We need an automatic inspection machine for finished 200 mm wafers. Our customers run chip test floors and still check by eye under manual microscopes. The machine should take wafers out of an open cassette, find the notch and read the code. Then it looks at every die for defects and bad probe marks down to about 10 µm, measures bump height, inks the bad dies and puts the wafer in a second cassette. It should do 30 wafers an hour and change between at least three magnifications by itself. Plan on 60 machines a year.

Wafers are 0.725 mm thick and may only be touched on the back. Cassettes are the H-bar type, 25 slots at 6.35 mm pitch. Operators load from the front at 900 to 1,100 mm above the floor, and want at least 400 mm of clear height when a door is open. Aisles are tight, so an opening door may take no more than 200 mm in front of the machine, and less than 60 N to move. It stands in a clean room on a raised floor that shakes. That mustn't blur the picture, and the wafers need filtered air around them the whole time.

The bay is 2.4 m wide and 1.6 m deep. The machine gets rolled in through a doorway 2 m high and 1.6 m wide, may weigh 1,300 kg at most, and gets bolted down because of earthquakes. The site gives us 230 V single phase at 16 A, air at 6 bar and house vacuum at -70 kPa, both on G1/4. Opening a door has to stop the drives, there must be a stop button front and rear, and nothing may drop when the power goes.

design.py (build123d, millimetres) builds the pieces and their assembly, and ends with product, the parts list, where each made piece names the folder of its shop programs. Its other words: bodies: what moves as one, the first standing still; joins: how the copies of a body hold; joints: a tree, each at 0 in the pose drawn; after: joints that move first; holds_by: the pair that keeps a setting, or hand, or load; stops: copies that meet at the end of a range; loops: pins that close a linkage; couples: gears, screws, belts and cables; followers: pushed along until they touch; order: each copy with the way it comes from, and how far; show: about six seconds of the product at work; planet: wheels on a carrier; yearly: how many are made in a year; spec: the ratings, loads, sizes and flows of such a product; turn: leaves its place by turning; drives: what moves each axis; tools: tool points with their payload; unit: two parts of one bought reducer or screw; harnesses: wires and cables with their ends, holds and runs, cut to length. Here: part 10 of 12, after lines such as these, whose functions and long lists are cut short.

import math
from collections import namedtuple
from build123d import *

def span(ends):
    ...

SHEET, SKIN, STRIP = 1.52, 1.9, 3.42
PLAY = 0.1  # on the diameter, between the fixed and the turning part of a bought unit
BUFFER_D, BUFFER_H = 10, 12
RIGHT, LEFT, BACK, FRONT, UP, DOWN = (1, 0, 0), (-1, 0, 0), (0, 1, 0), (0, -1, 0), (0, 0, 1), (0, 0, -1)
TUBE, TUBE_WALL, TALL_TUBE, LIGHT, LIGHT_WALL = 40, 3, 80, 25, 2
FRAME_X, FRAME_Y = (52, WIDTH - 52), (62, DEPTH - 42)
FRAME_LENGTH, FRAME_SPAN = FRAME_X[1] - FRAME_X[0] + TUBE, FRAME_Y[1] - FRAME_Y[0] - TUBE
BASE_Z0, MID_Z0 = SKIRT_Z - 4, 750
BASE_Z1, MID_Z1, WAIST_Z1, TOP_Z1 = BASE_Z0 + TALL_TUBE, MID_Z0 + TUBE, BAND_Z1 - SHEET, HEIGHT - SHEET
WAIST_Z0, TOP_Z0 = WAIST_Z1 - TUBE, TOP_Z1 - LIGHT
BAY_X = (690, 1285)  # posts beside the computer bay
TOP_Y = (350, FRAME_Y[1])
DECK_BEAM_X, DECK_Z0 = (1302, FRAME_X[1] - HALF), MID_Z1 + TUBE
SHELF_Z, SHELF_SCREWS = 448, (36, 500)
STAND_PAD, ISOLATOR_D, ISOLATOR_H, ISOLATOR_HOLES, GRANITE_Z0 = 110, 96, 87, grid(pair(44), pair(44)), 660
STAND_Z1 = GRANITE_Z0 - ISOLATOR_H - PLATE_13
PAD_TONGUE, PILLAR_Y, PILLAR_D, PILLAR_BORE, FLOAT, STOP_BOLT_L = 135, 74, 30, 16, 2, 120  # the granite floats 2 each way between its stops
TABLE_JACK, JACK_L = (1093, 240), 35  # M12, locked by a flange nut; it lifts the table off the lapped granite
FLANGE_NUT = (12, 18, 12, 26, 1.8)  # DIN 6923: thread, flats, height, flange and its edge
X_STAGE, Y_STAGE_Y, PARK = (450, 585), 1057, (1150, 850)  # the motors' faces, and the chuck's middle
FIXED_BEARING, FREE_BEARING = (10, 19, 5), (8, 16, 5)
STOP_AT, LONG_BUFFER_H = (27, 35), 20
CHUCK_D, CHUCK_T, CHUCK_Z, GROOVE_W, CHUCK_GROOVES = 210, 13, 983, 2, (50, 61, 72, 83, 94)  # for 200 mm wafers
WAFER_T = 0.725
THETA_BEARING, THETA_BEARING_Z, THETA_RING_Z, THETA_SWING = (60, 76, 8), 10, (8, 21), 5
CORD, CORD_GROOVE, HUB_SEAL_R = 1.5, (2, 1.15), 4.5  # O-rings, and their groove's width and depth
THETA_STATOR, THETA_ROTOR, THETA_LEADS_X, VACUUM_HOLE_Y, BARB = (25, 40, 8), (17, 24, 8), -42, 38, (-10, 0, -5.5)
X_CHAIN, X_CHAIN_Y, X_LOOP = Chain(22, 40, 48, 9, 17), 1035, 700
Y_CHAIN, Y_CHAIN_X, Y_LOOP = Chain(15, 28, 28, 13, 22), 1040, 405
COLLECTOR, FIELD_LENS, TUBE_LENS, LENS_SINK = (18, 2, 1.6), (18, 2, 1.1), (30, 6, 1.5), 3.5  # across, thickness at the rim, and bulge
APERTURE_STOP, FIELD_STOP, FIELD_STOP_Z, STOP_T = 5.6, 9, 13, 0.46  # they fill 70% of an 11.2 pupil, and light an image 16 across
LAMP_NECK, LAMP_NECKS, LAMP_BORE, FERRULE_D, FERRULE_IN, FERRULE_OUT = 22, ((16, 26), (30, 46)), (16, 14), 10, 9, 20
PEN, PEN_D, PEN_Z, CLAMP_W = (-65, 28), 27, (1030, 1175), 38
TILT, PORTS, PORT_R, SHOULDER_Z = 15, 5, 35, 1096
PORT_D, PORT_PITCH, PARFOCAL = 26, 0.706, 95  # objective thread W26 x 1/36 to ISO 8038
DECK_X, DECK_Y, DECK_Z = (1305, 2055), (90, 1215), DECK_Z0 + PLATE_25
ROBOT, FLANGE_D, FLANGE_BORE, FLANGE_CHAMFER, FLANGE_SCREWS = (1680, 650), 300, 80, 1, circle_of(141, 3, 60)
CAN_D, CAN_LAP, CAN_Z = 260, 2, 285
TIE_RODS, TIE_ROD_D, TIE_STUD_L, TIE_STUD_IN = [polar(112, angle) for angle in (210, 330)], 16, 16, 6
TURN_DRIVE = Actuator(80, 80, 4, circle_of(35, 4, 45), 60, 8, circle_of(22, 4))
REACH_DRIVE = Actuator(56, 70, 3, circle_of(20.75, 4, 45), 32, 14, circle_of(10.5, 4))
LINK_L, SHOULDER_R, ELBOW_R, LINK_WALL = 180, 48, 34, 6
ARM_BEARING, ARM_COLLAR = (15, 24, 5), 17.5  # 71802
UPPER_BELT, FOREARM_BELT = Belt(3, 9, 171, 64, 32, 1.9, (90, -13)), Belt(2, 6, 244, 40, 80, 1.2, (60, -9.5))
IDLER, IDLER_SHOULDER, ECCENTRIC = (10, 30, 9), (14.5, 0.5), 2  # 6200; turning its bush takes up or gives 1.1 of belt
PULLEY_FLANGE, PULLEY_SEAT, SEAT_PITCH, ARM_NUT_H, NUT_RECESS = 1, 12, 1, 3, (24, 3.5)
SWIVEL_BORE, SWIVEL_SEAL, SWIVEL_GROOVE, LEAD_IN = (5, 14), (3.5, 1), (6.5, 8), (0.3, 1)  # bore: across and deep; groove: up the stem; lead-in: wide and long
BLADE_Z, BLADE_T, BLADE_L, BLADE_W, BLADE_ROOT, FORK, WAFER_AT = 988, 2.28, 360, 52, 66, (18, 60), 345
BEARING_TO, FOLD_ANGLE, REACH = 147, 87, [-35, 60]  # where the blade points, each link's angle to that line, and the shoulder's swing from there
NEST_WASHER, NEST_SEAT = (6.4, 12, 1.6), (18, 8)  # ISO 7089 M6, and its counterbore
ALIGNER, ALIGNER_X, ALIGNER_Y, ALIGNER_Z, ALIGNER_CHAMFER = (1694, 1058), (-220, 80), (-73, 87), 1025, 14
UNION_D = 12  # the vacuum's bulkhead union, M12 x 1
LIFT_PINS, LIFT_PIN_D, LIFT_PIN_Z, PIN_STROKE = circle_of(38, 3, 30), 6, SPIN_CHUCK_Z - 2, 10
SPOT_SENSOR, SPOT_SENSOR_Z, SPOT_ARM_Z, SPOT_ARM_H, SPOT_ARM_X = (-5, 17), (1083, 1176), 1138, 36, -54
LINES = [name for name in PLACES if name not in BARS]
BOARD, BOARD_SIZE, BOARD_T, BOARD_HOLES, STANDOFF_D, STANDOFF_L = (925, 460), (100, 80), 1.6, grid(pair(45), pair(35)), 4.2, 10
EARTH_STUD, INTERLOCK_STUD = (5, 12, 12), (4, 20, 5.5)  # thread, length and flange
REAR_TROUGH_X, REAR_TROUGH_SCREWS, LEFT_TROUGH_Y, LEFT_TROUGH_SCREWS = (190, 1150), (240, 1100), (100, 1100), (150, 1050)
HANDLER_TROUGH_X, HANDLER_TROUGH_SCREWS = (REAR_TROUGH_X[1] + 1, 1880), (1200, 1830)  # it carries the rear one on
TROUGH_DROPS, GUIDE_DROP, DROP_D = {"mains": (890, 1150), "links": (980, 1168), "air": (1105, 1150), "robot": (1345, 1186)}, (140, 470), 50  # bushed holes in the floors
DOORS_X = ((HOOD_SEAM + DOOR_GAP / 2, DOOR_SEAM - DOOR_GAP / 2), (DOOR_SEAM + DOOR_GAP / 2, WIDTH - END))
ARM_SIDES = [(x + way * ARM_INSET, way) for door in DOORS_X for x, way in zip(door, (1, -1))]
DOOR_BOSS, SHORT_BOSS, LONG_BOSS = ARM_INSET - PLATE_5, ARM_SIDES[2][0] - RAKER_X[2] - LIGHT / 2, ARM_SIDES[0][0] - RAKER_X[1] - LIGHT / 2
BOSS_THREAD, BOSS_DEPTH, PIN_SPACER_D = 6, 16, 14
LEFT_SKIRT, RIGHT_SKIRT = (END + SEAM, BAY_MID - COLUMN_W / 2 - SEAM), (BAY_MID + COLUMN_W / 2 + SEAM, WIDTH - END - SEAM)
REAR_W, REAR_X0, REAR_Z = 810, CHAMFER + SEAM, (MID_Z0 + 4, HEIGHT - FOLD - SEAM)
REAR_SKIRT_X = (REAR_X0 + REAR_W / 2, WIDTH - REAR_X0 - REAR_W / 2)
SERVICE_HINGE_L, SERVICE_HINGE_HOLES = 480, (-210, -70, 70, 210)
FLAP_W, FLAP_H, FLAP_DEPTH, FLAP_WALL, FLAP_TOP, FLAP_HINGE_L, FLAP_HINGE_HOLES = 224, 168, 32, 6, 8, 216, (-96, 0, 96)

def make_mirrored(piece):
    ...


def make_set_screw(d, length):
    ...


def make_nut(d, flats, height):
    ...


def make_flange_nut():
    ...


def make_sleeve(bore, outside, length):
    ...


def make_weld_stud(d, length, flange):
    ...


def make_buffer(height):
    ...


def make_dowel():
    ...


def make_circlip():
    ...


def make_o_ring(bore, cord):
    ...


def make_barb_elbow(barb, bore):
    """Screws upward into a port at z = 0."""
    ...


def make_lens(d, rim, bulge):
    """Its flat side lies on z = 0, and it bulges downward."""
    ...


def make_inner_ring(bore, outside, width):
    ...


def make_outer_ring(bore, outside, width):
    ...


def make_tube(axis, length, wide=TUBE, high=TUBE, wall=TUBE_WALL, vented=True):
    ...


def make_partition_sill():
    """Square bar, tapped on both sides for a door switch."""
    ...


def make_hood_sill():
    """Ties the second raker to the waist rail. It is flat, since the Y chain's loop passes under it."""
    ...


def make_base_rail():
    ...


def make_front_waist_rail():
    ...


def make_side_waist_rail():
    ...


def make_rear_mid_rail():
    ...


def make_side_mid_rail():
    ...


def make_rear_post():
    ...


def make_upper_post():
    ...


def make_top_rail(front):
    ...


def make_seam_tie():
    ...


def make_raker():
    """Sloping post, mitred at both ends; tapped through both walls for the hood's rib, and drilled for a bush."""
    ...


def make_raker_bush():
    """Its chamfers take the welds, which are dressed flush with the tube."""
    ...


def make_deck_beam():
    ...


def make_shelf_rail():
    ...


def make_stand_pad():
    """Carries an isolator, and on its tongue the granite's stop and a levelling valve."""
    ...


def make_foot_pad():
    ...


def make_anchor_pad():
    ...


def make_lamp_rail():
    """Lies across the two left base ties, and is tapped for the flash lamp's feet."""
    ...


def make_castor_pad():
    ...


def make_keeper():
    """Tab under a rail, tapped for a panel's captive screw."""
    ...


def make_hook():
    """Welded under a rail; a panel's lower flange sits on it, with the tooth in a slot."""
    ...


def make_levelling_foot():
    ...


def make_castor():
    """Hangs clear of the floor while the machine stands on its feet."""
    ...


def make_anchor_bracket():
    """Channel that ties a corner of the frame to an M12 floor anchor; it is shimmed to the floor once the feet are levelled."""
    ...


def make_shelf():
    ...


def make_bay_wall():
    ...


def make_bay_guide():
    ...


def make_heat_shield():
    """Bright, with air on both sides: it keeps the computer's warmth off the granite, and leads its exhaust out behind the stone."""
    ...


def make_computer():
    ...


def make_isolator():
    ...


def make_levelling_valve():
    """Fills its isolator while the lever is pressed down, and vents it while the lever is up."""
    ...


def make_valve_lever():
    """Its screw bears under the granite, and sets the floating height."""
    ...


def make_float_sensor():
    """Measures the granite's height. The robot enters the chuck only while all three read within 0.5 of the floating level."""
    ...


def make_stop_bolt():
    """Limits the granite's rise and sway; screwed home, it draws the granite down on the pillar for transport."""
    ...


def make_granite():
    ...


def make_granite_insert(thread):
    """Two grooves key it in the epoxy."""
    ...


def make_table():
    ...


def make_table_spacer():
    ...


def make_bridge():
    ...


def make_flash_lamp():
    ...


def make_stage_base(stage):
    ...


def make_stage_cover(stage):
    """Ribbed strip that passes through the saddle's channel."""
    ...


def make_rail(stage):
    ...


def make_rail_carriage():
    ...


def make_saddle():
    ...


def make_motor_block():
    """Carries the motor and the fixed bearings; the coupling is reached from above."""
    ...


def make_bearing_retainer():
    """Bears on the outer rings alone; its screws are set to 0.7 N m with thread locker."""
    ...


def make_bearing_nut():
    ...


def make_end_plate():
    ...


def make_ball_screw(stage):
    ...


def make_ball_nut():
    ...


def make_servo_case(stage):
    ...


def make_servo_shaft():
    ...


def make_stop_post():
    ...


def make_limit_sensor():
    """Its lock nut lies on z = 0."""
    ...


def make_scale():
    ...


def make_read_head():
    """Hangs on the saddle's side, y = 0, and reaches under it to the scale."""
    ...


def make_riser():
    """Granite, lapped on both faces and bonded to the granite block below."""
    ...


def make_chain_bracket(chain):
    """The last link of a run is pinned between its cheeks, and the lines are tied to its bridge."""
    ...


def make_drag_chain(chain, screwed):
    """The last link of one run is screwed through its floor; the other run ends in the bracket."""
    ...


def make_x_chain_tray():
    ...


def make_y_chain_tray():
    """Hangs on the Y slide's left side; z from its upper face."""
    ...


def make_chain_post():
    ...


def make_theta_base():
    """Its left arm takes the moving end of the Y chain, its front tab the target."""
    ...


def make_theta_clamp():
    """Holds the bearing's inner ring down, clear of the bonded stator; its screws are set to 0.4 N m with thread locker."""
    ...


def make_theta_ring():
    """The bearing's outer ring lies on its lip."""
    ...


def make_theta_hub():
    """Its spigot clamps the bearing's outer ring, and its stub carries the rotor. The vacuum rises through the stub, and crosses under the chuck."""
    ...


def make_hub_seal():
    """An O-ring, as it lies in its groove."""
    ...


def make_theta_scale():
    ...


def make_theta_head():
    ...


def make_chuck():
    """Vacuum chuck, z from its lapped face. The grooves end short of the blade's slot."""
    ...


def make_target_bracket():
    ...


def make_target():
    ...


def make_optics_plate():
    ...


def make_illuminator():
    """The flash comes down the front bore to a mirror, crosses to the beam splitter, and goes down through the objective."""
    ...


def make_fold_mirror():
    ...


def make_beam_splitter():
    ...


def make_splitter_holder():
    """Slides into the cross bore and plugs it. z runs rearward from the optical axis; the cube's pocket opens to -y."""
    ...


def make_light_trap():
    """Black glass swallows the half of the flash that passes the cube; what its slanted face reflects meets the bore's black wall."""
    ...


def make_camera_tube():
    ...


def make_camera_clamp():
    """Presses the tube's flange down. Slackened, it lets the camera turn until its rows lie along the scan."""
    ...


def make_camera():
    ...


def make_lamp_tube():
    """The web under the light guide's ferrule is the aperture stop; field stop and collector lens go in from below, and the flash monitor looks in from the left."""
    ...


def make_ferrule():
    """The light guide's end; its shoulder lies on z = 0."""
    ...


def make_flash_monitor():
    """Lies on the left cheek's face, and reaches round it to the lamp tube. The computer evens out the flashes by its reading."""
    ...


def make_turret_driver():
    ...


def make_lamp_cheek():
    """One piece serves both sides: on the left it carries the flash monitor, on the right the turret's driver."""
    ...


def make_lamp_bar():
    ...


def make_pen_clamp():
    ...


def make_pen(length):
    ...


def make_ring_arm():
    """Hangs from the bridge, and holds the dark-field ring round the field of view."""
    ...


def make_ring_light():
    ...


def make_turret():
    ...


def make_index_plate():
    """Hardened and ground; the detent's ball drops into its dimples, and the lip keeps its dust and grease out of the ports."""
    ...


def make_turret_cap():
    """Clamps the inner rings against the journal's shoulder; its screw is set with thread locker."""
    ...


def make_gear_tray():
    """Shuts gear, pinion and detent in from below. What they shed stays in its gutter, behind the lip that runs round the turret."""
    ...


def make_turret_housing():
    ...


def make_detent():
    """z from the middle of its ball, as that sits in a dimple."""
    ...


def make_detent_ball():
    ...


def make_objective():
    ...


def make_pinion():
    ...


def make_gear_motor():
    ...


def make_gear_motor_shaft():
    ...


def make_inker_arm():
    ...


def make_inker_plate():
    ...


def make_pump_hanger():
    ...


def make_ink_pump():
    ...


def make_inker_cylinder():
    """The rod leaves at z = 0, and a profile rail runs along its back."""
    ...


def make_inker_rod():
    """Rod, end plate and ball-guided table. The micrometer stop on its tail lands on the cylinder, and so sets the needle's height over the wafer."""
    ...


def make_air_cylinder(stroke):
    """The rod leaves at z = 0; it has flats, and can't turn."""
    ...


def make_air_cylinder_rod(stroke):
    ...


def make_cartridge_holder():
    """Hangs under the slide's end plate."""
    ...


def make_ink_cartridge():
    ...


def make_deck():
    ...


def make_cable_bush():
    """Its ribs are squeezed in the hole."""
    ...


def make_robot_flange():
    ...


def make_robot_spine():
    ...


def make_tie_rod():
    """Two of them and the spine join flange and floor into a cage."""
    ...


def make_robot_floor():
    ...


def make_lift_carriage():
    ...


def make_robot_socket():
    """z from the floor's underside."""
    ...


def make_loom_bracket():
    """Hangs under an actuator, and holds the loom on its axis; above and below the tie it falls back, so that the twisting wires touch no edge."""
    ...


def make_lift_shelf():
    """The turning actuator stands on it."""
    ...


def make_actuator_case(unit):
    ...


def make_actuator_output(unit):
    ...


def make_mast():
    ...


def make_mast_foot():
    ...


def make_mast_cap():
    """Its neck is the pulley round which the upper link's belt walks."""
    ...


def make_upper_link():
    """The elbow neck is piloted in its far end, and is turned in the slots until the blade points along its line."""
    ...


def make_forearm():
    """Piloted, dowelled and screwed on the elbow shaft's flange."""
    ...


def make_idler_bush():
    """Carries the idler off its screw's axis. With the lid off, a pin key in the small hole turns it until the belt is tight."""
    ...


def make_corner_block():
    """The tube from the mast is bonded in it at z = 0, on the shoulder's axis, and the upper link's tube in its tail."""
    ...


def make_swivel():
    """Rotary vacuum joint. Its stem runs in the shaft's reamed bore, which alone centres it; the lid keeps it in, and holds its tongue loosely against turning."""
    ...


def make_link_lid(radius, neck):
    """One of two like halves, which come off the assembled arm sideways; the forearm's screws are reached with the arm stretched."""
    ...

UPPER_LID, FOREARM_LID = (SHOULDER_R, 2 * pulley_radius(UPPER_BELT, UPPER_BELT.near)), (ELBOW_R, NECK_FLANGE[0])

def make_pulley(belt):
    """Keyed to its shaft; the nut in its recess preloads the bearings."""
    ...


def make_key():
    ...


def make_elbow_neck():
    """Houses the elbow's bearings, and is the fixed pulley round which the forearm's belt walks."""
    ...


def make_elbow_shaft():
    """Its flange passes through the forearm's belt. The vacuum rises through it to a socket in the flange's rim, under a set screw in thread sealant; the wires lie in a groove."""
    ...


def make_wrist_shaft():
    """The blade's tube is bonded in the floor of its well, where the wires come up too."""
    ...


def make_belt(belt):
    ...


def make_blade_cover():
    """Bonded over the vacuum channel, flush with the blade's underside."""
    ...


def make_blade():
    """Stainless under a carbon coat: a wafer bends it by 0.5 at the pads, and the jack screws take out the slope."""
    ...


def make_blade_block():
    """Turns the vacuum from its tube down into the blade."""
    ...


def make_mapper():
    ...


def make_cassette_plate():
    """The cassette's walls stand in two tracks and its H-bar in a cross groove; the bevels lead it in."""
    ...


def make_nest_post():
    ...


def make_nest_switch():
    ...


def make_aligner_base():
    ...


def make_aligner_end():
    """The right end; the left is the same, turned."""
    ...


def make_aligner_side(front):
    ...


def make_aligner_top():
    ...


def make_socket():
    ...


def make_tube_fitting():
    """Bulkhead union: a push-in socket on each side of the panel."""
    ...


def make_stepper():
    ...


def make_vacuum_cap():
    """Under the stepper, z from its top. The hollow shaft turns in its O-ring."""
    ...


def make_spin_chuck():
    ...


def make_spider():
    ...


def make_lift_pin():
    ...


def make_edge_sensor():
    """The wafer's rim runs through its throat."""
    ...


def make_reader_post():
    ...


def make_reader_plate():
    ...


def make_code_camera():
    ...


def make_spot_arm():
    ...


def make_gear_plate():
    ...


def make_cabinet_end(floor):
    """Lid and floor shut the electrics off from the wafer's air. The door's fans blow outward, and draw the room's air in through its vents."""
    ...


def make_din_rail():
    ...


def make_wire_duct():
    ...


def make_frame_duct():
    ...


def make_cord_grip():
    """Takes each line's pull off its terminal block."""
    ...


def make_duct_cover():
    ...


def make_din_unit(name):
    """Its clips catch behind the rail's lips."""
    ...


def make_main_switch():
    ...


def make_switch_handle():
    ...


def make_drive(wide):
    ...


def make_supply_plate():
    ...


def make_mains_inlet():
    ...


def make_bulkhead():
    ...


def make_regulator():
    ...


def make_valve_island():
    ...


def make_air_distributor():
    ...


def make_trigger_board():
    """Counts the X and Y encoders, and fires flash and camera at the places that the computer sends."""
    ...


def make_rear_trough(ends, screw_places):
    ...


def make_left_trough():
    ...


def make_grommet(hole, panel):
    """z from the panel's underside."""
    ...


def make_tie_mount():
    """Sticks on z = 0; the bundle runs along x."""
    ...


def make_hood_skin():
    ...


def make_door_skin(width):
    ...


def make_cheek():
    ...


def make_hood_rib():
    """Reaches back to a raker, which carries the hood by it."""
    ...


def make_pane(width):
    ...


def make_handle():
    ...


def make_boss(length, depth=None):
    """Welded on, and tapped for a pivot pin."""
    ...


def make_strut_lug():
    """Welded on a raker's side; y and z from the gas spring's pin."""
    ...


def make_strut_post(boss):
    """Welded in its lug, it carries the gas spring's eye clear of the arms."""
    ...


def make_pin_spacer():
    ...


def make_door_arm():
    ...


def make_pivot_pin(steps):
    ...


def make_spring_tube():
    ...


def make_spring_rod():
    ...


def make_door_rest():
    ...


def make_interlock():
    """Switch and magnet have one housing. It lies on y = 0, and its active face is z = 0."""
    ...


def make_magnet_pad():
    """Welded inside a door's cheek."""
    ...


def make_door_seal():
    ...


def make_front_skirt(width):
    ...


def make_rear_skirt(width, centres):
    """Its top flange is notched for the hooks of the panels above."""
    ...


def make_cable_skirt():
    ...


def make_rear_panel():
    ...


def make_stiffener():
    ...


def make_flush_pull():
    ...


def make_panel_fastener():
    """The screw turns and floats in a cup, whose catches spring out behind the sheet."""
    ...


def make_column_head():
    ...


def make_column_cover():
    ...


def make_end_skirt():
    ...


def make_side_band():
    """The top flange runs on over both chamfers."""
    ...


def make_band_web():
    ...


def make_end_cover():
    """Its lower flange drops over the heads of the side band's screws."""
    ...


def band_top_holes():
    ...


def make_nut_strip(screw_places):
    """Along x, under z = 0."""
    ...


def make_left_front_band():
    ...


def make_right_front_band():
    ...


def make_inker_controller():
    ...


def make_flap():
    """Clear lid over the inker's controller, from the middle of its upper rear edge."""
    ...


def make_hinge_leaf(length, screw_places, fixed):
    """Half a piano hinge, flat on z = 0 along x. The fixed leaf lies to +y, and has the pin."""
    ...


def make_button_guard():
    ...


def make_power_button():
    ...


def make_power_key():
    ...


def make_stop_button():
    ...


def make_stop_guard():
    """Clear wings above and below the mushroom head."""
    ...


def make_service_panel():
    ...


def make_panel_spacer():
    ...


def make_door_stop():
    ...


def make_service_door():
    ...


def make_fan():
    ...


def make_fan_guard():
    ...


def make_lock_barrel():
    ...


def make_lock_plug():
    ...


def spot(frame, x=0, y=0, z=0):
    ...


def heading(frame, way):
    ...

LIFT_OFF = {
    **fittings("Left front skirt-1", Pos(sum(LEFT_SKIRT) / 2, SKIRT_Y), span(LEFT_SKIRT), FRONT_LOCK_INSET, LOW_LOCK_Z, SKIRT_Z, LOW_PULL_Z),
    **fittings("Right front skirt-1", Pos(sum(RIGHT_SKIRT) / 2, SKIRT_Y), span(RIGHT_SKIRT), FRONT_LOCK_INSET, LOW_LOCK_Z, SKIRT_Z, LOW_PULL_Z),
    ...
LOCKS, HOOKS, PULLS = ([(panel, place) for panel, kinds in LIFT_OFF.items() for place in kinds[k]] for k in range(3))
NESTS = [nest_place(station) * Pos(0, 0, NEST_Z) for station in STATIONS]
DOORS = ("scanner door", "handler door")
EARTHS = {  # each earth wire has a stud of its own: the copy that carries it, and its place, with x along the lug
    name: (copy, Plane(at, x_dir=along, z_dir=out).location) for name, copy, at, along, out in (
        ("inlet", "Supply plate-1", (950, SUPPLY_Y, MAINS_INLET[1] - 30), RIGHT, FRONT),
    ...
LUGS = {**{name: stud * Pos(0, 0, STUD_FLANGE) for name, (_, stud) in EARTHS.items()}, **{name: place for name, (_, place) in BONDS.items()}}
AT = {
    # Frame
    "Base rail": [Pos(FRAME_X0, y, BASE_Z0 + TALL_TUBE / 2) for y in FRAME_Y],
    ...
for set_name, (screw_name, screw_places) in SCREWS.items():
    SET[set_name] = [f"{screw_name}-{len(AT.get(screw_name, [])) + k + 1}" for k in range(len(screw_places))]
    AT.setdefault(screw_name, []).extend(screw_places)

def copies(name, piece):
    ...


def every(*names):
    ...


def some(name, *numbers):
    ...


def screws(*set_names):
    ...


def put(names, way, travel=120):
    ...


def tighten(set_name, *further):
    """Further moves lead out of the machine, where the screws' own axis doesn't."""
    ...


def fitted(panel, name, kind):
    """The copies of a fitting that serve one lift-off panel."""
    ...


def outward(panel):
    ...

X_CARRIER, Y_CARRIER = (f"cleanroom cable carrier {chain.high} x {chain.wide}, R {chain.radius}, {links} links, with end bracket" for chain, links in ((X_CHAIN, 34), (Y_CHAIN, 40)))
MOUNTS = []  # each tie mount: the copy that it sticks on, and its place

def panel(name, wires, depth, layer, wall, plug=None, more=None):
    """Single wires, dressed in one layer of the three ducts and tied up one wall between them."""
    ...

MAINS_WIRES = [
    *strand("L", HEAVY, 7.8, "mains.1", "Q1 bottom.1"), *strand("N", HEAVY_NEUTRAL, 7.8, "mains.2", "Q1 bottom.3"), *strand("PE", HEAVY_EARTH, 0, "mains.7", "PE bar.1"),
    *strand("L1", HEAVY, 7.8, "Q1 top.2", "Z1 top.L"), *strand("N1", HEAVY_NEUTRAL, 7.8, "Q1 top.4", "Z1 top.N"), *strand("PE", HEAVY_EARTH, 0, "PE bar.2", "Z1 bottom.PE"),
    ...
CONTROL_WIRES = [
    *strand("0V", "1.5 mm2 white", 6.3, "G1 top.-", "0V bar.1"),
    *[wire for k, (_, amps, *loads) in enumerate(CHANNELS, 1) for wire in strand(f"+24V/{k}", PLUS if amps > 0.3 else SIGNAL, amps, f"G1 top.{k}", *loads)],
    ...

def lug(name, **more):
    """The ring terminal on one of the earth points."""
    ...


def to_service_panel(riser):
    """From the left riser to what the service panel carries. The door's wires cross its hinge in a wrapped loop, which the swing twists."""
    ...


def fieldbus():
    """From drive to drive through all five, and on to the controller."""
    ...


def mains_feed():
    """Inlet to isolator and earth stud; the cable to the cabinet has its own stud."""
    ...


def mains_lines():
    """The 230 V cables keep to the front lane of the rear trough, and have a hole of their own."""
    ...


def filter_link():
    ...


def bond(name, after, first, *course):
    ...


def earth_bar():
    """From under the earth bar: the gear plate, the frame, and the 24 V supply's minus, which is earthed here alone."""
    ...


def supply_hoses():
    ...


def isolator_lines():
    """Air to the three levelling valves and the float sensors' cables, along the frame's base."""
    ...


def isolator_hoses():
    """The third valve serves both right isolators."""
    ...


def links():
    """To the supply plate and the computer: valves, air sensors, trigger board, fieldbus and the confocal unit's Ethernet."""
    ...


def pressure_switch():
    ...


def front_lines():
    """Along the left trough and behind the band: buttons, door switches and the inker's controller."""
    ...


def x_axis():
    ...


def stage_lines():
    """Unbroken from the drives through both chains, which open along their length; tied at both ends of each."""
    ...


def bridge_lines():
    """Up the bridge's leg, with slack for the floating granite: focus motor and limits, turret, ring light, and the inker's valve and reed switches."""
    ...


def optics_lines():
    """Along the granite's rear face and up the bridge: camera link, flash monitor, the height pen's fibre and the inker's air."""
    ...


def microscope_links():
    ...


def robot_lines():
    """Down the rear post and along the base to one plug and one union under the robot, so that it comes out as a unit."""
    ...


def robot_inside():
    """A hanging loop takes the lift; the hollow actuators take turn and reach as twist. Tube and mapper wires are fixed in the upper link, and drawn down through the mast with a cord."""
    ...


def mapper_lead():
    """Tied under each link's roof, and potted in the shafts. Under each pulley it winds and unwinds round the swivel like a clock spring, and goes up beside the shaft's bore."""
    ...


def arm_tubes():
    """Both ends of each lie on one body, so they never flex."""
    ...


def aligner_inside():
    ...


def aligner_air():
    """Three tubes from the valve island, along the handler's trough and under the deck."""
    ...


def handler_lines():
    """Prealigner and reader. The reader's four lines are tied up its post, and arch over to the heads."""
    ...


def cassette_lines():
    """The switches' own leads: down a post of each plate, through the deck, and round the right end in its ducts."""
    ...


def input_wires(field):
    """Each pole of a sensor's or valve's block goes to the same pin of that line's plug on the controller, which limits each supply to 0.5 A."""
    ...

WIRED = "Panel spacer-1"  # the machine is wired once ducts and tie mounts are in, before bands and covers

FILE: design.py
FIELD = [mains_lines(), links(), front_lines(), x_axis(), stage_lines(), bridge_lines(), optics_lines(), robot_lines(), handler_lines(), cassette_lines(), isolator_lines(), aligner_air()]
HARNESSES = [
    panel("Panel power", MAINS_WIRES, 20, 14, 1, "pluggable 5.08 3"), panel("Panel control", CONTROL_WIRES, 40, 32, 0, "pluggable 3.81 4", to_service_panel), panel("Panel signals", input_wires(FIELD), 0, 46, 1),
    *fieldbus(), mains_feed(), *supply_hoses(), pressure_switch(), robot_inside(), mapper_lead(), *arm_tubes(), *aligner_inside(), *FIELD, *microscope_links(), *isolator_hoses(), filter_link(), earth_bar(),
    bond("Table", WIRED, lug("left rail"), (130, 915, 850), lug("table")), bond("Deck", WIRED, lug("rear rail"), lug("deck")), bond("Roof", "@left roof", lug("top tie"), lug("roof")),
]
GRIPPED = {line: [lead["d"] for loom in FIELD for lead in loom["cables"] if lead["from"] == line] for line in LINES}
AT["Tie mount"] = [place for _, place in MOUNTS]


def mounts_on(*carriers):
    return [f"Tie mount-{k}" for k, (carrier, _) in enumerate(MOUNTS, 1) if carrier in carriers]


def mount_steps(*pieces, travel=10):
    """One step for each face of these pieces that takes tie mounts."""
    faces = {}
    for k, (carrier, place) in enumerate(MOUNTS, 1):
        if carrier.rpartition("-")[0] in pieces:
            faces.setdefault((carrier, tuple(heading(place, UP))), []).append(f"Tie mount-{k}")
    return [put(names, way, travel) for (_, way), names in faces.items()]


LEFT_BOSSES, RIGHT_BOSSES = every("Long boss") + some("Short boss", 3, 4), some("Short boss", 1, 2, 5, 6)
GAS_SPRING = "gas spring with eyes 8/18, stroke 150, length 385, 140 N"
DOOR_OF = {1: DOORS[0], 2: DOORS[0], 3: DOORS[1], 4: DOORS[1]}  # by the number of the side
UPPER_ARM_JOINT = {1: DOORS[0], 2: "upper arm 2", 3: DOORS[1], 4: "upper arm 4"}


def door_copies(n, name):
    sides = (2 * n - 1, 2 * n)
    return [f"{name} door skin-1", f"{name} pane-1", f"Handle-{n}", *some("Cheek", *sides), *some("Door boss", *range(4 * n - 3, 4 * n + 1)), *screws(f"{name.lower()} handle", f"{DOORS[n - 1]} magnet"),
            f"Magnet pad-{n}", f"Door magnet-{n}", *[copy for k in sides for copy in (f"Short pivot pin-{k + 8}", f"Long pivot pin-{k}", f"Pin spacer-{k}")]]


def door_steps(n, name):
    return [{"group": DOORS[n - 1], "steps": [
        {"put": [f"{name} door skin-1"]}, put(f"Cheek-{2 * n - 1}", LEFT), put(f"Cheek-{2 * n}", RIGHT),
        put(some("Door boss", *range(4 * n - 3, 4 * n + 1)) + [f"Magnet pad-{n}"], BACK), put(f"{name} pane-1", BACK, 350), put(f"Door magnet-{n}", BACK), tighten(f"{DOORS[n - 1]} magnet"),
        put(f"Handle-{n}", FRONT), tighten(f"{name.lower()} handle")]}, put(f"@{DOORS[n - 1]}", FRONT, 400)]


def linkage_steps(k):
    way, travel = (ARM_SIDES[k - 1][1], 0, 0), 300 if k == 1 else 150
    return [put(some("Door arm", k, k + 4), way, travel), put(some("Short pivot pin", k, k + 4, k + 8) + [f"Pin spacer-{k}"], way, travel),
            put([f"Gas spring tube-{k}", f"Gas spring rod-{k}"], way, travel), put([f"Short pivot pin-{k + 12}", f"Long pivot pin-{k}"], way, travel)]


POWER_SWITCH, WING_LATCH = "double push button 22 mm with lamp, 1 NO + 1 NC, 24 V", "key-locking quarter-turn latch 19 with wing knob and cranked cam 35"
ISOLATOR_SWITCH, DUCT = "lockable panel-mount isolator switch, 2 poles, 230 V 25 A", "slotted wiring duct 40 x 60 with cover, 330 long"
LEVELLER = "levelling valve for air isolators, 3/3, with sensing lever, 8 bar"


def panel_steps(panel):
    """Pulls are snapped in first; the panel is hung on its hooks and screwed home."""
    out, pulls, locks = outward(panel), fitted(panel, "Flush pull", PULLS), fitted(panel, "Panel fastener", LOCKS)
    if not pulls:
        return [put(panel, out), put(locks, out, 60)]
    ribs = [put(some("Stiffener", 2 * int(panel[-1]) - 1, 2 * int(panel[-1])), FRONT)] if panel in every("Rear panel") else []
    hooks = LIFT_OFF[panel][1]
    tilt = {"turn": {"at": spot(hooks[0], y=4), "axis": heading(hooks[0], RIGHT), "angle": 8}} if hooks else {}
    return [{"group": panel.lower(), "steps": [{"put": [panel]}, *ribs, put(pulls, out, 40)]},
            {"put": [f"@{panel.lower()}"], **tilt, "path": [[0, 0, 9], [150 * v for v in out]]}, put(locks, out, 60)]


def earth_copy(part, point):
    return f"Earth {part}-{list(EARTHS).index(point) + 1}"


def earth_steps(part, *points):
    """A stud is welded on before the coat and capped for it; its nut goes on over the wire's ring."""
    return [put(earth_copy(part, point), heading(LUGS[point], UP), 20) for point in points]


def station(x, y):
    """The robot's turn and reach that put the wafer's middle over a point."""
    run, rise = x - ROBOT[0], y - ROBOT[1]
    return math.degrees(math.atan2(rise, run)) % 360 - BEARING_TO, FOLD_ANGLE - math.degrees(math.acos((math.hypot(run, rise) - WAFER_AT) / (2 * LINK_L)))


def chuck_to(x, y):
    return {"x axis": x - PARK[0], "y axis": PARK[1] - y}


LOAD = (PARK[0], ROBOT[1])
IN_FOCUS = SHOULDER_Z - PARFOCAL - CHUCK_Z - WAFER_T
AT_CASSETTE, AT_ALIGNER, AT_CHUCK, DRAWN_IN = station(*spot(NESTS[1])[:2]), station(*ALIGNER), station(*LOAD), -30


if __name__ == "__main__":
    assembly = Compound(children=[
        *copies("Base rail", make_base_rail()),  # Base rail
        *copies("Base tie", make_tube("y", FRAME_SPAN, high=TALL_TUBE)),  # Base tie
        *copies("Front post", make_tube("z", WAIST_Z0 - BASE_Z1)),  # Front post
        *copies("Rear post", make_rear_post()),  # Rear post
        *copies("Side post", make_tube("z", MID_Z0 - BASE_Z1)),  # Side post
        *copies("Stand", make_tube("z", STAND_Z1 - BASE_Z1, high=TALL_TUBE)),  # Stand
        *copies("Stand pad", make_stand_pad()),  # Stand pad
        *copies("Stop pillar", make_sleeve(PILLAR_BORE, PILLAR_D, ISOLATOR_H - FLOAT)),  # Stop pillar
        *copies("Shelf post", make_tube("z", SHELF_Z - BASE_Z1)),  # Shelf post
        *copies("Shelf rail", make_shelf_rail()),  # Shelf rail
        *copies("Left mid rail", make_tube("x", BAY_X[0] - FRAME_X[0] - TUBE)),  # Left mid rail

        *copies("Bay mid rail", make_tube("x", BAY_X[1] - BAY_X[0] - TUBE)),  # Bay mid rail
        *copies("Right mid rail", make_tube("x", FRAME_X[1] - BAY_X[1] - TUBE)),  # Right mid rail
        *copies("Rear mid rail", make_rear_mid_rail()),  # Rear mid rail
        *copies("Side mid rail", make_side_mid_rail()),  # Side mid rail
        *copies("Upper post", make_upper_post()),  # Upper post
        *copies("Wide post", make_tube("z", TOP_Z0 - MID_Z1, wide=TALL_TUBE)),  # Wide post
        *copies("Deck beam", make_deck_beam()),  # Deck beam
        *copies("Front waist rail", make_front_waist_rail()),  # Front waist rail
        *copies("Side waist rail", make_side_waist_rail()),  # Side waist rail
        *copies("Partition leg", make_tube("z", WAIST_Z1 - LIGHT - DECK_Z0, LIGHT, LIGHT, LIGHT_WALL)),  # Partition leg
        *copies("Hood sill", make_hood_sill()),  # Hood sill
        *copies("Partition sill", make_partition_sill()),  # Partition sill
        *copies("Raker", make_raker()),  # Raker
        *copies("Raker bush", make_raker_bush()),  # Raker bush
        *copies("Rear top rail", make_top_rail(front=False)),  # Rear top rail
        *copies("Top tie", make_tube("y", span(TOP_Y) - LIGHT, LIGHT, LIGHT, LIGHT_WALL)),  # Top tie
        *copies("Seam tie", make_seam_tie()),  # Seam tie
        *copies("Front top rail", make_top_rail(front=True)),  # Front top rail
        *copies("Foot pad", make_foot_pad()),  # Foot pad
        *copies("Anchor pad", make_anchor_pad()),  # Anchor pad
        *copies("Lamp rail", make_lamp_rail()),  # Lamp rail
        *copies("Castor pad", make_castor_pad()),  # Castor pad
        *copies("Keeper", make_keeper()),  # Keeper
        *copies("Hook", make_hook()),  # Hook
        *copies("Levelling foot", make_levelling_foot()),  # Levelling foot
        *copies("Foot nut", make_nut(16, 24, 14.8)),  # Foot nut
        *copies("Castor", make_castor()),  # Castor
        *copies("Anchor bracket", make_anchor_bracket()),  # Anchor bracket
        *copies("Shelf", make_shelf()),  # Shelf
        *copies("Bay wall", make_bay_wall()),  # Bay wall
        *copies("Bay guide", make_bay_guide()),  # Bay guide
        *copies("Heat shield", make_heat_shield()),  # Heat shield
        *copies("Computer", make_computer()),  # Computer
        *copies("Isolator", make_isolator()),  # Isolator
        *copies("Granite", make_granite()),  # Granite
        *copies("Granite insert", make_granite_insert(8)),  # Granite insert
        *copies("Large insert", make_granite_insert(12)),  # Large insert
        *copies("Stop bolt", make_stop_bolt()),  # Stop bolt
        *copies("Levelling valve", make_levelling_valve()),  # Levelling valve
        *copies("Valve lever", make_valve_lever()),  # Valve lever
        *copies("Float sensor", make_float_sensor()),  # Float sensor
        *copies("Table", make_table()),  # Table
        *copies("Table spacer", make_table_spacer()),  # Table spacer
        *copies("Table jack", make_set_screw(FLANGE_NUT[0], JACK_L)),  # Table jack
        *copies("Flange nut", make_flange_nut()),  # Flange nut
        *copies("Bridge", make_bridge()),  # Bridge
        *copies("Flash lamp", make_flash_lamp()),  # Flash lamp
        *copies("X base", make_stage_base("X")),  # X base
        *copies("X cover", make_stage_cover("X")),  # X cover
        *copies("X rail", make_rail("X")),  # X rail
        *copies("X screw", make_ball_screw("X")),  # X screw
        *copies("X nut", make_ball_nut()),  # X nut
        *copies("X motor", make_servo_case("X")),  # X motor
        *copies("X motor shaft", make_servo_shaft()),  # X motor shaft
        *copies("Y base", make_stage_base("Y")),  # Y base
        *copies("Y cover", make_stage_cover("Y")),  # Y cover
        *copies("Y rail", make_rail("Y")),  # Y rail
        *copies("Y screw", make_ball_screw("Y")),  # Y screw
        *copies("Y nut", make_ball_nut()),  # Y nut
        *copies("Y motor", make_servo_case("Y")),  # Y motor
        *copies("Y motor shaft", make_servo_shaft()),  # Y motor shaft
        *copies("Focus base", make_stage_base("Focus")),  # Focus base
        *copies("Focus cover", make_stage_cover("Focus")),  # Focus cover
        *copies("Focus rail", make_rail("Focus")),  # Focus rail
        *copies("Focus screw", make_ball_screw("Focus")),  # Focus screw
        *copies("Focus nut", make_ball_nut()),  # Focus nut
        *copies("Focus motor", make_servo_case("Focus")),  # Focus motor
        *copies("Focus motor shaft", make_servo_shaft()),  # Focus motor shaft
        *copies("Lift base", make_stage_base("Lift")),  # Lift base
        *copies("Lift cover", make_stage_cover("Lift")),  # Lift cover
        *copies("Lift rail", make_rail("Lift")),  # Lift rail
        *copies("Lift screw", make_ball_screw("Lift")),  # Lift screw
        *copies("Lift nut", make_ball_nut()),  # Lift nut
        *copies("Lift motor", make_servo_case("Lift")),  # Lift motor
        *copies("Lift motor shaft", make_servo_shaft()),  # Lift motor shaft
        *copies("Rail carriage", make_rail_carriage()),  # Rail carriage
        *copies("Saddle", make_saddle()),  # Saddle
        *copies("Motor block", make_motor_block()),  # Motor block
        *copies("End plate", make_end_plate()),  # End plate
        *copies("Fixed bearing outer", make_outer_ring(*FIXED_BEARING)),  # Fixed bearing outer
        *copies("Fixed bearing inner", make_inner_ring(*FIXED_BEARING)),  # Fixed bearing inner
        *copies("Free bearing outer", make_outer_ring(*FREE_BEARING)),  # Free bearing outer
        *copies("Free bearing inner", make_inner_ring(*FREE_BEARING)),  # Free bearing inner
        *copies("Bearing retainer", make_bearing_retainer()),  # Bearing retainer
        *copies("Bearing nut", make_bearing_nut()),  # Bearing nut
        *copies("Coupling", make_sleeve(8, 25, 32)),  # Coupling
        *copies("Long buffer", make_buffer(LONG_BUFFER_H)),  # Long buffer
        *copies("Short buffer", make_buffer(BUFFER_H)),  # Short buffer
        *copies("Stop post", make_stop_post()),  # Stop post
        *copies("Circlip", make_circlip()),  # Circlip
        *copies("Dowel", make_dowel()),  # Dowel
        *copies("Limit sensor", make_limit_sensor()),  # Limit sensor
        *copies("Scale", make_scale()),  # Scale
        *copies("Read head", make_read_head()),  # Read head
        *copies("Riser", make_riser()),  # Riser
        *copies("Riser insert", make_granite_insert(4)),  # Riser insert
        *copies("X chain tray", make_x_chain_tray()),  # X chain tray
        *copies("Y chain tray", make_y_chain_tray()),  # Y chain tray
        *copies("Chain post", make_chain_post()),  # Chain post
        *copies("X chain", make_drag_chain(X_CHAIN, screwed="upper")),  # X chain
        *copies("Y chain", make_drag_chain(Y_CHAIN, screwed="lower")),  # Y chain
        *copies("X chain bracket", make_chain_bracket(X_CHAIN)),  # X chain bracket
        *copies("Y chain bracket", make_chain_bracket(Y_CHAIN)),  # Y chain bracket
        *copies("Theta base", make_theta_base()),  # Theta base
        *copies("Theta bearing inner", make_inner_ring(*THETA_BEARING)),  # Theta bearing inner
        *copies("Theta bearing outer", make_outer_ring(*THETA_BEARING)),  # Theta bearing outer
        *copies("Theta stator", make_sleeve(*THETA_STATOR)),  # Theta stator
        *copies("Theta rotor", make_sleeve(*THETA_ROTOR)),  # Theta rotor
        *copies("Theta clamp", make_theta_clamp()),  # Theta clamp
        *copies("Theta ring", make_theta_ring()),  # Theta ring
        *copies("Theta stop pin", make_dowel()),  # Theta stop pin
        *copies("Theta scale", make_theta_scale()),  # Theta scale
        *copies("Theta head", make_theta_head()),  # Theta head
        *copies("Hub seal", make_hub_seal()),  # Hub seal
        *copies("Barb elbow", make_barb_elbow(3, 1.8)),  # Barb elbow
        *copies("Chuck elbow", make_barb_elbow(2.2, 1.6)),  # Chuck elbow
        *copies("Theta hub", make_theta_hub()),  # Theta hub
        *copies("Chuck", make_chuck()),  # Chuck
        *copies("Target bracket", make_target_bracket()),  # Target bracket
        *copies("Target", make_target()),  # Target
        *copies("Optics plate", make_optics_plate()),  # Optics plate
        *copies("Illuminator", make_illuminator()),  # Illuminator
        *copies("Collector lens", make_lens(*COLLECTOR)),  # Collector lens
        *copies("Field stop", make_sleeve(FIELD_STOP, LAMP_BORE[0] - 2 * PLAY, STOP_T)),  # Field stop
        *copies("Fold mirror", make_fold_mirror()),  # Fold mirror
        *copies("Beam splitter", make_beam_splitter()),  # Beam splitter
        *copies("Splitter holder", make_splitter_holder()),  # Splitter holder
        *copies("Field lens", make_lens(*FIELD_LENS)),  # Field lens
        *copies("Light trap", make_light_trap()),  # Light trap
        *copies("Long set screw", make_set_screw(4, 8)),  # Long set screw
        *copies("Tube lens", make_lens(*TUBE_LENS)),  # Tube lens
        *copies("Camera tube", make_camera_tube()),  # Camera tube
        *copies("Camera clamp", make_camera_clamp()),  # Camera clamp
        *copies("Camera", make_camera()),  # Camera
        *copies("Lamp tube", make_lamp_tube()),  # Lamp tube
        *copies("Lamp cheek", make_lamp_cheek()),  # Lamp cheek
        *copies("Lamp bar", make_lamp_bar()),  # Lamp bar
        *copies("Guide ferrule", make_ferrule()),  # Guide ferrule
        *copies("Flash monitor", make_flash_monitor()),  # Flash monitor
        *copies("Turret driver", make_turret_driver()),  # Turret driver
        *copies("Pen clamp", make_pen_clamp()),  # Pen clamp
        *copies("Height pen", make_pen(span(PEN_Z))),  # Height pen
        *copies("Ring arm", make_ring_arm()),  # Ring arm
        *copies("Ring light", make_ring_light()),  # Ring light
        *copies("Turret housing", make_turret_housing()),  # Turret housing
        *copies("Turret", make_turret()),  # Turret
        *copies("Index plate", make_index_plate()),  # Index plate
        *copies("Gear tray", make_gear_tray()),  # Gear tray
        *copies("Turret cap", make_turret_cap()),  # Turret cap
        *copies("Turret bearing outer", make_outer_ring(*FIXED_BEARING)),  # Turret bearing outer
        *copies("Turret bearing inner", make_inner_ring(*FIXED_BEARING)),  # Turret bearing inner
        *copies("Objective", make_objective()),  # Objective
        *copies("Turret motor", make_gear_motor()),  # Turret motor
        *copies("Turret motor shaft", make_gear_motor_shaft()),  # Turret motor shaft
        *copies("Pinion", make_pinion()),  # Pinion
        *copies("Set screw", make_set_screw(3, 4)),  # Set screw
        *copies("Detent", make_detent()),  # Detent
        *copies("Detent ball", make_detent_ball()),  # Detent ball
        *copies("Inker arm", make_inker_arm()),  # Inker arm
        *copies("Inker plate", make_inker_plate()),  # Inker plate
        *copies("Pump hanger", make_pump_hanger()),  # Pump hanger
        *copies("Ink pump", make_ink_pump()),  # Ink pump
        *copies("Inker cylinder", make_inker_cylinder()),  # Inker cylinder
        *copies("Inker rod", make_inker_rod()),  # Inker rod
        *copies("Cartridge holder", make_cartridge_holder()),  # Cartridge holder
        *copies("Ink cartridge", make_ink_cartridge()),  # Ink cartridge
        *copies("Deck", make_deck()),  # Deck
        *copies("Cable bush", make_cable_bush()),  # Cable bush
        *copies("Robot flange", make_robot_flange()),  # Robot flange
        *copies("Robot spine", make_robot_spine()),  # Robot spine
        *copies("Robot can", make_sleeve(CAN_D - 2 * SHEET, CAN_D, DECK_Z - CAN_Z + 2 * CAN_LAP)),  # Robot can
        *copies("Robot floor", make_robot_floor()),  # Robot floor
        *copies("Robot socket", make_robot_socket()),  # Robot socket
        *copies("Tie rod", make_tie_rod()),  # Tie rod
        *copies("Tie stud", make_set_screw(5, TIE_STUD_L)),  # Tie stud
        *copies("Lift carriage", make_lift_carriage()),  # Lift carriage
        *copies("Lift shelf", make_lift_shelf()),  # Lift shelf
        *copies("Loom bracket", make_loom_bracket()),  # Loom bracket
        *copies("Turn drive", make_actuator_case(TURN_DRIVE)),  # Turn drive
        *copies("Turn drive output", make_actuator_output(TURN_DRIVE)),  # Turn drive output
        *copies("Mast foot", make_mast_foot()),  # Mast foot
        *copies("Mast", make_mast()),  # Mast
        *copies("Mast cap", make_mast_cap()),  # Mast cap
        *copies("Reach drive", make_actuator_case(REACH_DRIVE)),  # Reach drive
        *copies("Reach drive output", make_actuator_output(REACH_DRIVE)),  # Reach drive output
        *copies("Upper link", make_upper_link()),  # Upper link
        *copies("Upper link lid", make_link_lid(*UPPER_LID)),  # Upper link lid
        *copies("Upper belt", make_belt(UPPER_BELT)),  # Upper belt
        *copies("Elbow shaft", make_elbow_shaft()),  # Elbow shaft
        *copies("Forearm dowel", make_dowel()),  # Forearm dowel
        *copies("Idler bush", make_idler_bush()),  # Idler bush
        *copies("Idler inner", make_inner_ring(*IDLER)),  # Idler inner
        *copies("Idler outer", make_outer_ring(*IDLER)),  # Idler outer
        *copies("Corner block", make_corner_block()),  # Corner block
        *copies("Swivel", make_swivel()),  # Swivel
        *copies("Swivel seal", make_o_ring(*SWIVEL_SEAL)),  # Swivel seal
        *copies("Elbow neck", make_elbow_neck()),  # Elbow neck
        *copies("Elbow pulley", make_pulley(UPPER_BELT)),  # Elbow pulley
        *copies("Forearm", make_forearm()),  # Forearm
        *copies("Forearm lid", make_link_lid(*FOREARM_LID)),  # Forearm lid
        *copies("Forearm belt", make_belt(FOREARM_BELT)),  # Forearm belt
        *copies("Wrist shaft", make_wrist_shaft()),  # Wrist shaft
        *copies("Wrist pulley", make_pulley(FOREARM_BELT)),  # Wrist pulley
        *copies("Arm bearing outer", make_outer_ring(*ARM_BEARING)),  # Arm bearing outer
        *copies("Arm bearing inner", make_inner_ring(*ARM_BEARING)),  # Arm bearing inner
        *copies("Pulley key", make_key()),  # Pulley key
        *copies("Pulley nut", make_nut(PULLEY_SEAT, 15, ARM_NUT_H)),  # Pulley nut
        *copies("Blade", make_blade()),  # Blade
        *copies("Blade block", make_blade_block()),  # Blade block
        *copies("Blade cover", make_blade_cover()),  # Blade cover
        *copies("Blade seal", make_o_ring(4, 1)),  # Blade seal
        *copies("Mapper", make_mapper()),  # Mapper
        *copies("Cassette plate", make_cassette_plate()),  # Cassette plate
        *copies("Nest post", make_nest_post()),  # Nest post
        *copies("Nest washer", make_sleeve(*NEST_WASHER)),  # Nest washer
        *copies("Nest switch", make_nest_switch()),  # Nest switch
        *copies("Aligner base", make_aligner_base()),  # Aligner base
        *copies("Aligner end", make_aligner_end()),  # Aligner end
        *copies("Aligner front", make_aligner_side(front=True)),  # Aligner front
        *copies("Aligner back", make_aligner_side(front=False)),  # Aligner back
        *copies("Aligner top", make_aligner_top()),  # Aligner top
        *copies("Aligner socket", make_socket()),  # Aligner socket
        *copies("Tube fitting", make_tube_fitting()),  # Tube fitting
        *copies("Fitting nut", make_nut(UNION_D, 14, 4)),  # Fitting nut
        *copies("Spin motor", make_stepper()),  # Spin motor
        *copies("Spin motor shaft", make_sleeve(4, 8, 60)),  # Spin motor shaft
        *copies("Spin chuck", make_spin_chuck()),  # Spin chuck
        *copies("Vacuum cap", make_vacuum_cap()),  # Vacuum cap
        *copies("Shaft seal", make_o_ring(8, CORD)),  # Shaft seal
        *copies("Pin cylinder", make_air_cylinder(PIN_STROKE)),  # Pin cylinder
        *copies("Pin rod", make_air_cylinder_rod(PIN_STROKE)),  # Pin rod
        *copies("Rod nut", make_nut(4, 7, 3.2)),  # Rod nut
        *copies("Spider", make_spider()),  # Spider
        *copies("Lift pin", make_lift_pin()),  # Lift pin
        *copies("Edge sensor", make_edge_sensor()),  # Edge sensor
        *copies("Reader post", make_reader_post()),  # Reader post
        *copies("Reader plate", make_reader_plate()),  # Reader plate
        *copies("Code camera", make_code_camera()),  # Code camera
        *copies("Spot arm", make_spot_arm()),  # Spot arm
        *copies("Spot sensor", make_pen(span(SPOT_SENSOR_Z))),  # Spot sensor
        *copies("Gear plate", make_gear_plate()),  # Gear plate
        *copies("Cabinet floor", make_cabinet_end(floor=True)),  # Cabinet floor
        *copies("Cabinet lid", make_cabinet_end(floor=False)),  # Cabinet lid
        *copies("DIN rail", make_din_rail()),  # DIN rail
        *copies("Wire duct", make_wire_duct()),  # Wire duct
        *copies("Duct cover", make_duct_cover()),  # Duct cover
        *copies("Cord grip", make_cord_grip()),  # Cord grip
        *copies("Servo drive", make_drive(40)),  # Servo drive
        *copies("Multi-axis drive", make_drive(90)),  # Multi-axis drive
        *copies("Terminal block", make_din_unit("Terminal block")),  # Terminal block
        *copies("Main switch", make_main_switch()),  # Main switch
        *copies("Main switch handle", make_switch_handle()),  # Main switch handle
        *copies("Main breaker", make_din_unit("Main breaker")),  # Main breaker
        *copies("Branch breaker", make_din_unit("Branch breaker")),  # Branch breaker
        *copies("Line filter", make_din_unit("Line filter")),  # Line filter
        *copies("Contactor", make_din_unit("Contactor")),  # Contactor
        *copies("Safety relay", make_din_unit("Safety relay")),  # Safety relay
        *copies("Control supply", make_din_unit("Control supply")),  # Control supply
        *copies("Drive supply", make_din_unit("Drive supply")),  # Drive supply
        *copies("Controller", make_din_unit("Controller")),  # Controller
        *copies("Ring driver", make_din_unit("Ring driver")),  # Ring driver
        *copies("Confocal unit", make_din_unit("Confocal unit")),  # Confocal unit
        *copies("Supply plate", make_supply_plate()),  # Supply plate
        *copies("Mains inlet", make_mains_inlet()),  # Mains inlet
        *copies("Bulkhead", make_bulkhead()),  # Bulkhead
        *copies("Bulkhead nut", make_nut(20, 24, 5)),  # Bulkhead nut
        *copies("Regulator", make_regulator()),  # Regulator
        *copies("Valve island", make_valve_island()),  # Valve island
        *copies("Air distributor", make_air_distributor()),  # Air distributor
        *copies("Trigger board", make_trigger_board()),  # Trigger board
        *copies("Board standoff", make_sleeve(3, STANDOFF_D, STANDOFF_L)),  # Board standoff
        *copies("Earth stud", make_weld_stud(*EARTH_STUD)),  # Earth stud
        *copies("Earth nut", make_nut(5, 8, 4.7)),  # Earth nut
        *copies("Rear trough", make_rear_trough(REAR_TROUGH_X, REAR_TROUGH_SCREWS)),  # Rear trough
        *copies("Handler trough", make_rear_trough(HANDLER_TROUGH_X, HANDLER_TROUGH_SCREWS)),  # Handler trough
        *copies("Left trough", make_left_trough()),  # Left trough
        *copies("Trough grommet", make_grommet(DROP_D, SHEET)),  # Trough grommet
        *copies("Frame duct", make_frame_duct()),  # Frame duct
        *copies("Tie mount", make_tie_mount()),  # Tie mount
        *copies("Hood skin", make_hood_skin()),  # Hood skin
        *copies("Hood rib", make_hood_rib()),  # Hood rib
        *copies("Scanner door skin", make_door_skin(span(DOORS_X[0]))),  # Scanner door skin
        *copies("Handler door skin", make_door_skin(span(DOORS_X[1]))),  # Handler door skin
        *copies("Cheek", make_cheek()),  # Cheek
        *copies("Hood cheek", make_cheek()),  # Hood cheek
        *copies("Scanner pane", make_pane(span(DOORS_X[0]))),  # Scanner pane
        *copies("Handler pane", make_pane(span(DOORS_X[1]))),  # Handler pane
        *copies("Handle", make_handle()),  # Handle
        *copies("Door boss", make_boss(DOOR_BOSS)),  # Door boss
        *copies("Long boss", make_boss(LONG_BOSS, BOSS_DEPTH)),  # Long boss
        *copies("Short boss", make_boss(SHORT_BOSS)),  # Short boss
        *copies("Strut lug", make_strut_lug()),  # Strut lug
        *copies("Long strut post", make_strut_post(LONG_BOSS)),  # Long strut post
        *copies("Short strut post", make_strut_post(SHORT_BOSS)),  # Short strut post
        *copies("Door arm", make_door_arm()),  # Door arm
        *copies("Short pivot pin", make_pivot_pin(1)),  # Short pivot pin

        *copies("Long pivot pin", make_pivot_pin(3)),  # Long pivot pin
        *copies("Pin spacer", make_pin_spacer()),  # Pin spacer
        *copies("Gas spring tube", make_spring_tube()),  # Gas spring tube
        *copies("Gas spring rod", make_spring_rod()),  # Gas spring rod
        *copies("Arm buffer", make_buffer(BUFFER_H)),  # Arm buffer
        *copies("Door rest", make_door_rest()),  # Door rest
        *copies("Door seal", make_door_seal()),  # Door seal
        *copies("Door switch", make_interlock()),  # Door switch
        *copies("Door magnet", make_interlock()),  # Door magnet
        *copies("Magnet pad", make_magnet_pad()),  # Magnet pad
        *copies("Interlock stud", make_weld_stud(*INTERLOCK_STUD)),  # Interlock stud
        *copies("Interlock nut", make_nut(4, 7, 3.2)),  # Interlock nut
        *copies("Left front skirt", make_front_skirt(span(LEFT_SKIRT))),  # Left front skirt
        *copies("Right front skirt", make_front_skirt(span(RIGHT_SKIRT))),  # Right front skirt
        *copies("Rear skirt", make_rear_skirt(REAR_W, REAR_SKIRT_X)),  # Rear skirt
        *copies("Cable skirt", make_cable_skirt()),  # Cable skirt
        *copies("Rear panel", make_rear_panel()),  # Rear panel
        *copies("Stiffener", make_stiffener()),  # Stiffener
        *copies("Column head", make_column_head()),  # Column head
        *copies("Column cover", make_column_cover()),  # Column cover
        *copies("Left end skirt", make_end_skirt()),  # Left end skirt
        *copies("Right end skirt", make_mirrored(make_end_skirt())),  # Right end skirt
        *copies("Left side band", make_side_band()),  # Left side band
        *copies("Right side band", make_mirrored(make_side_band())),  # Right side band
        *copies("Band web", make_band_web()),  # Band web
        *copies("Left end cover", make_end_cover()),  # Left end cover
        *copies("Right end cover", make_mirrored(make_end_cover())),  # Right end cover
        *copies("Left front band", make_left_front_band()),  # Left front band
        *copies("Band strip", make_nut_strip(band_top_holes())),  # Band strip
        *copies("Right front band", make_right_front_band()),  # Right front band
        *copies("Flush pull", make_flush_pull()),  # Flush pull
        *copies("Panel fastener", make_panel_fastener()),  # Panel fastener
        *copies("Inker controller", make_inker_controller()),  # Inker controller
        *copies("Flap", make_flap()),  # Flap
        *copies("Flap hinge", make_hinge_leaf(FLAP_HINGE_L, FLAP_HINGE_HOLES, fixed=True)),  # Flap hinge
        *copies("Flap hinge leaf", make_hinge_leaf(FLAP_HINGE_L, FLAP_HINGE_HOLES, fixed=False)),  # Flap hinge leaf
        *copies("Button guard", make_button_guard()),  # Button guard
        *copies("Power button", make_power_button()),  # Power button
        *copies("On key", make_power_key()),  # On key
        *copies("Off key", make_power_key()),  # Off key
        *copies("Stop guard", make_stop_guard()),  # Stop guard
        *copies("Stop button", make_stop_button()),  # Stop button
        *copies("Button nut", make_sleeve(22, 29, 6)),  # Button nut
        *copies("Service panel", make_service_panel()),  # Service panel
        *copies("Panel spacer", make_panel_spacer()),  # Panel spacer
        *copies("Door stop", make_door_stop()),  # Door stop
        *copies("Service door", make_service_door()),  # Service door
        *copies("Service hinge", make_hinge_leaf(SERVICE_HINGE_L, SERVICE_HINGE_HOLES, fixed=True)),  # Service hinge
        *copies("Service hinge leaf", make_hinge_leaf(SERVICE_HINGE_L, SERVICE_HINGE_HOLES, fixed=False)),  # Service hinge leaf
        *copies("Hinge strip", make_nut_strip(SERVICE_HINGE_HOLES)),  # Hinge strip
        *copies("Fan", make_fan()),  # Fan
        *copies("Fan guard", make_fan_guard()),  # Fan guard
        *copies("Lock barrel", make_lock_barrel()),  # Lock barrel
        *copies("Lock plug", make_lock_plug()),  # Lock plug
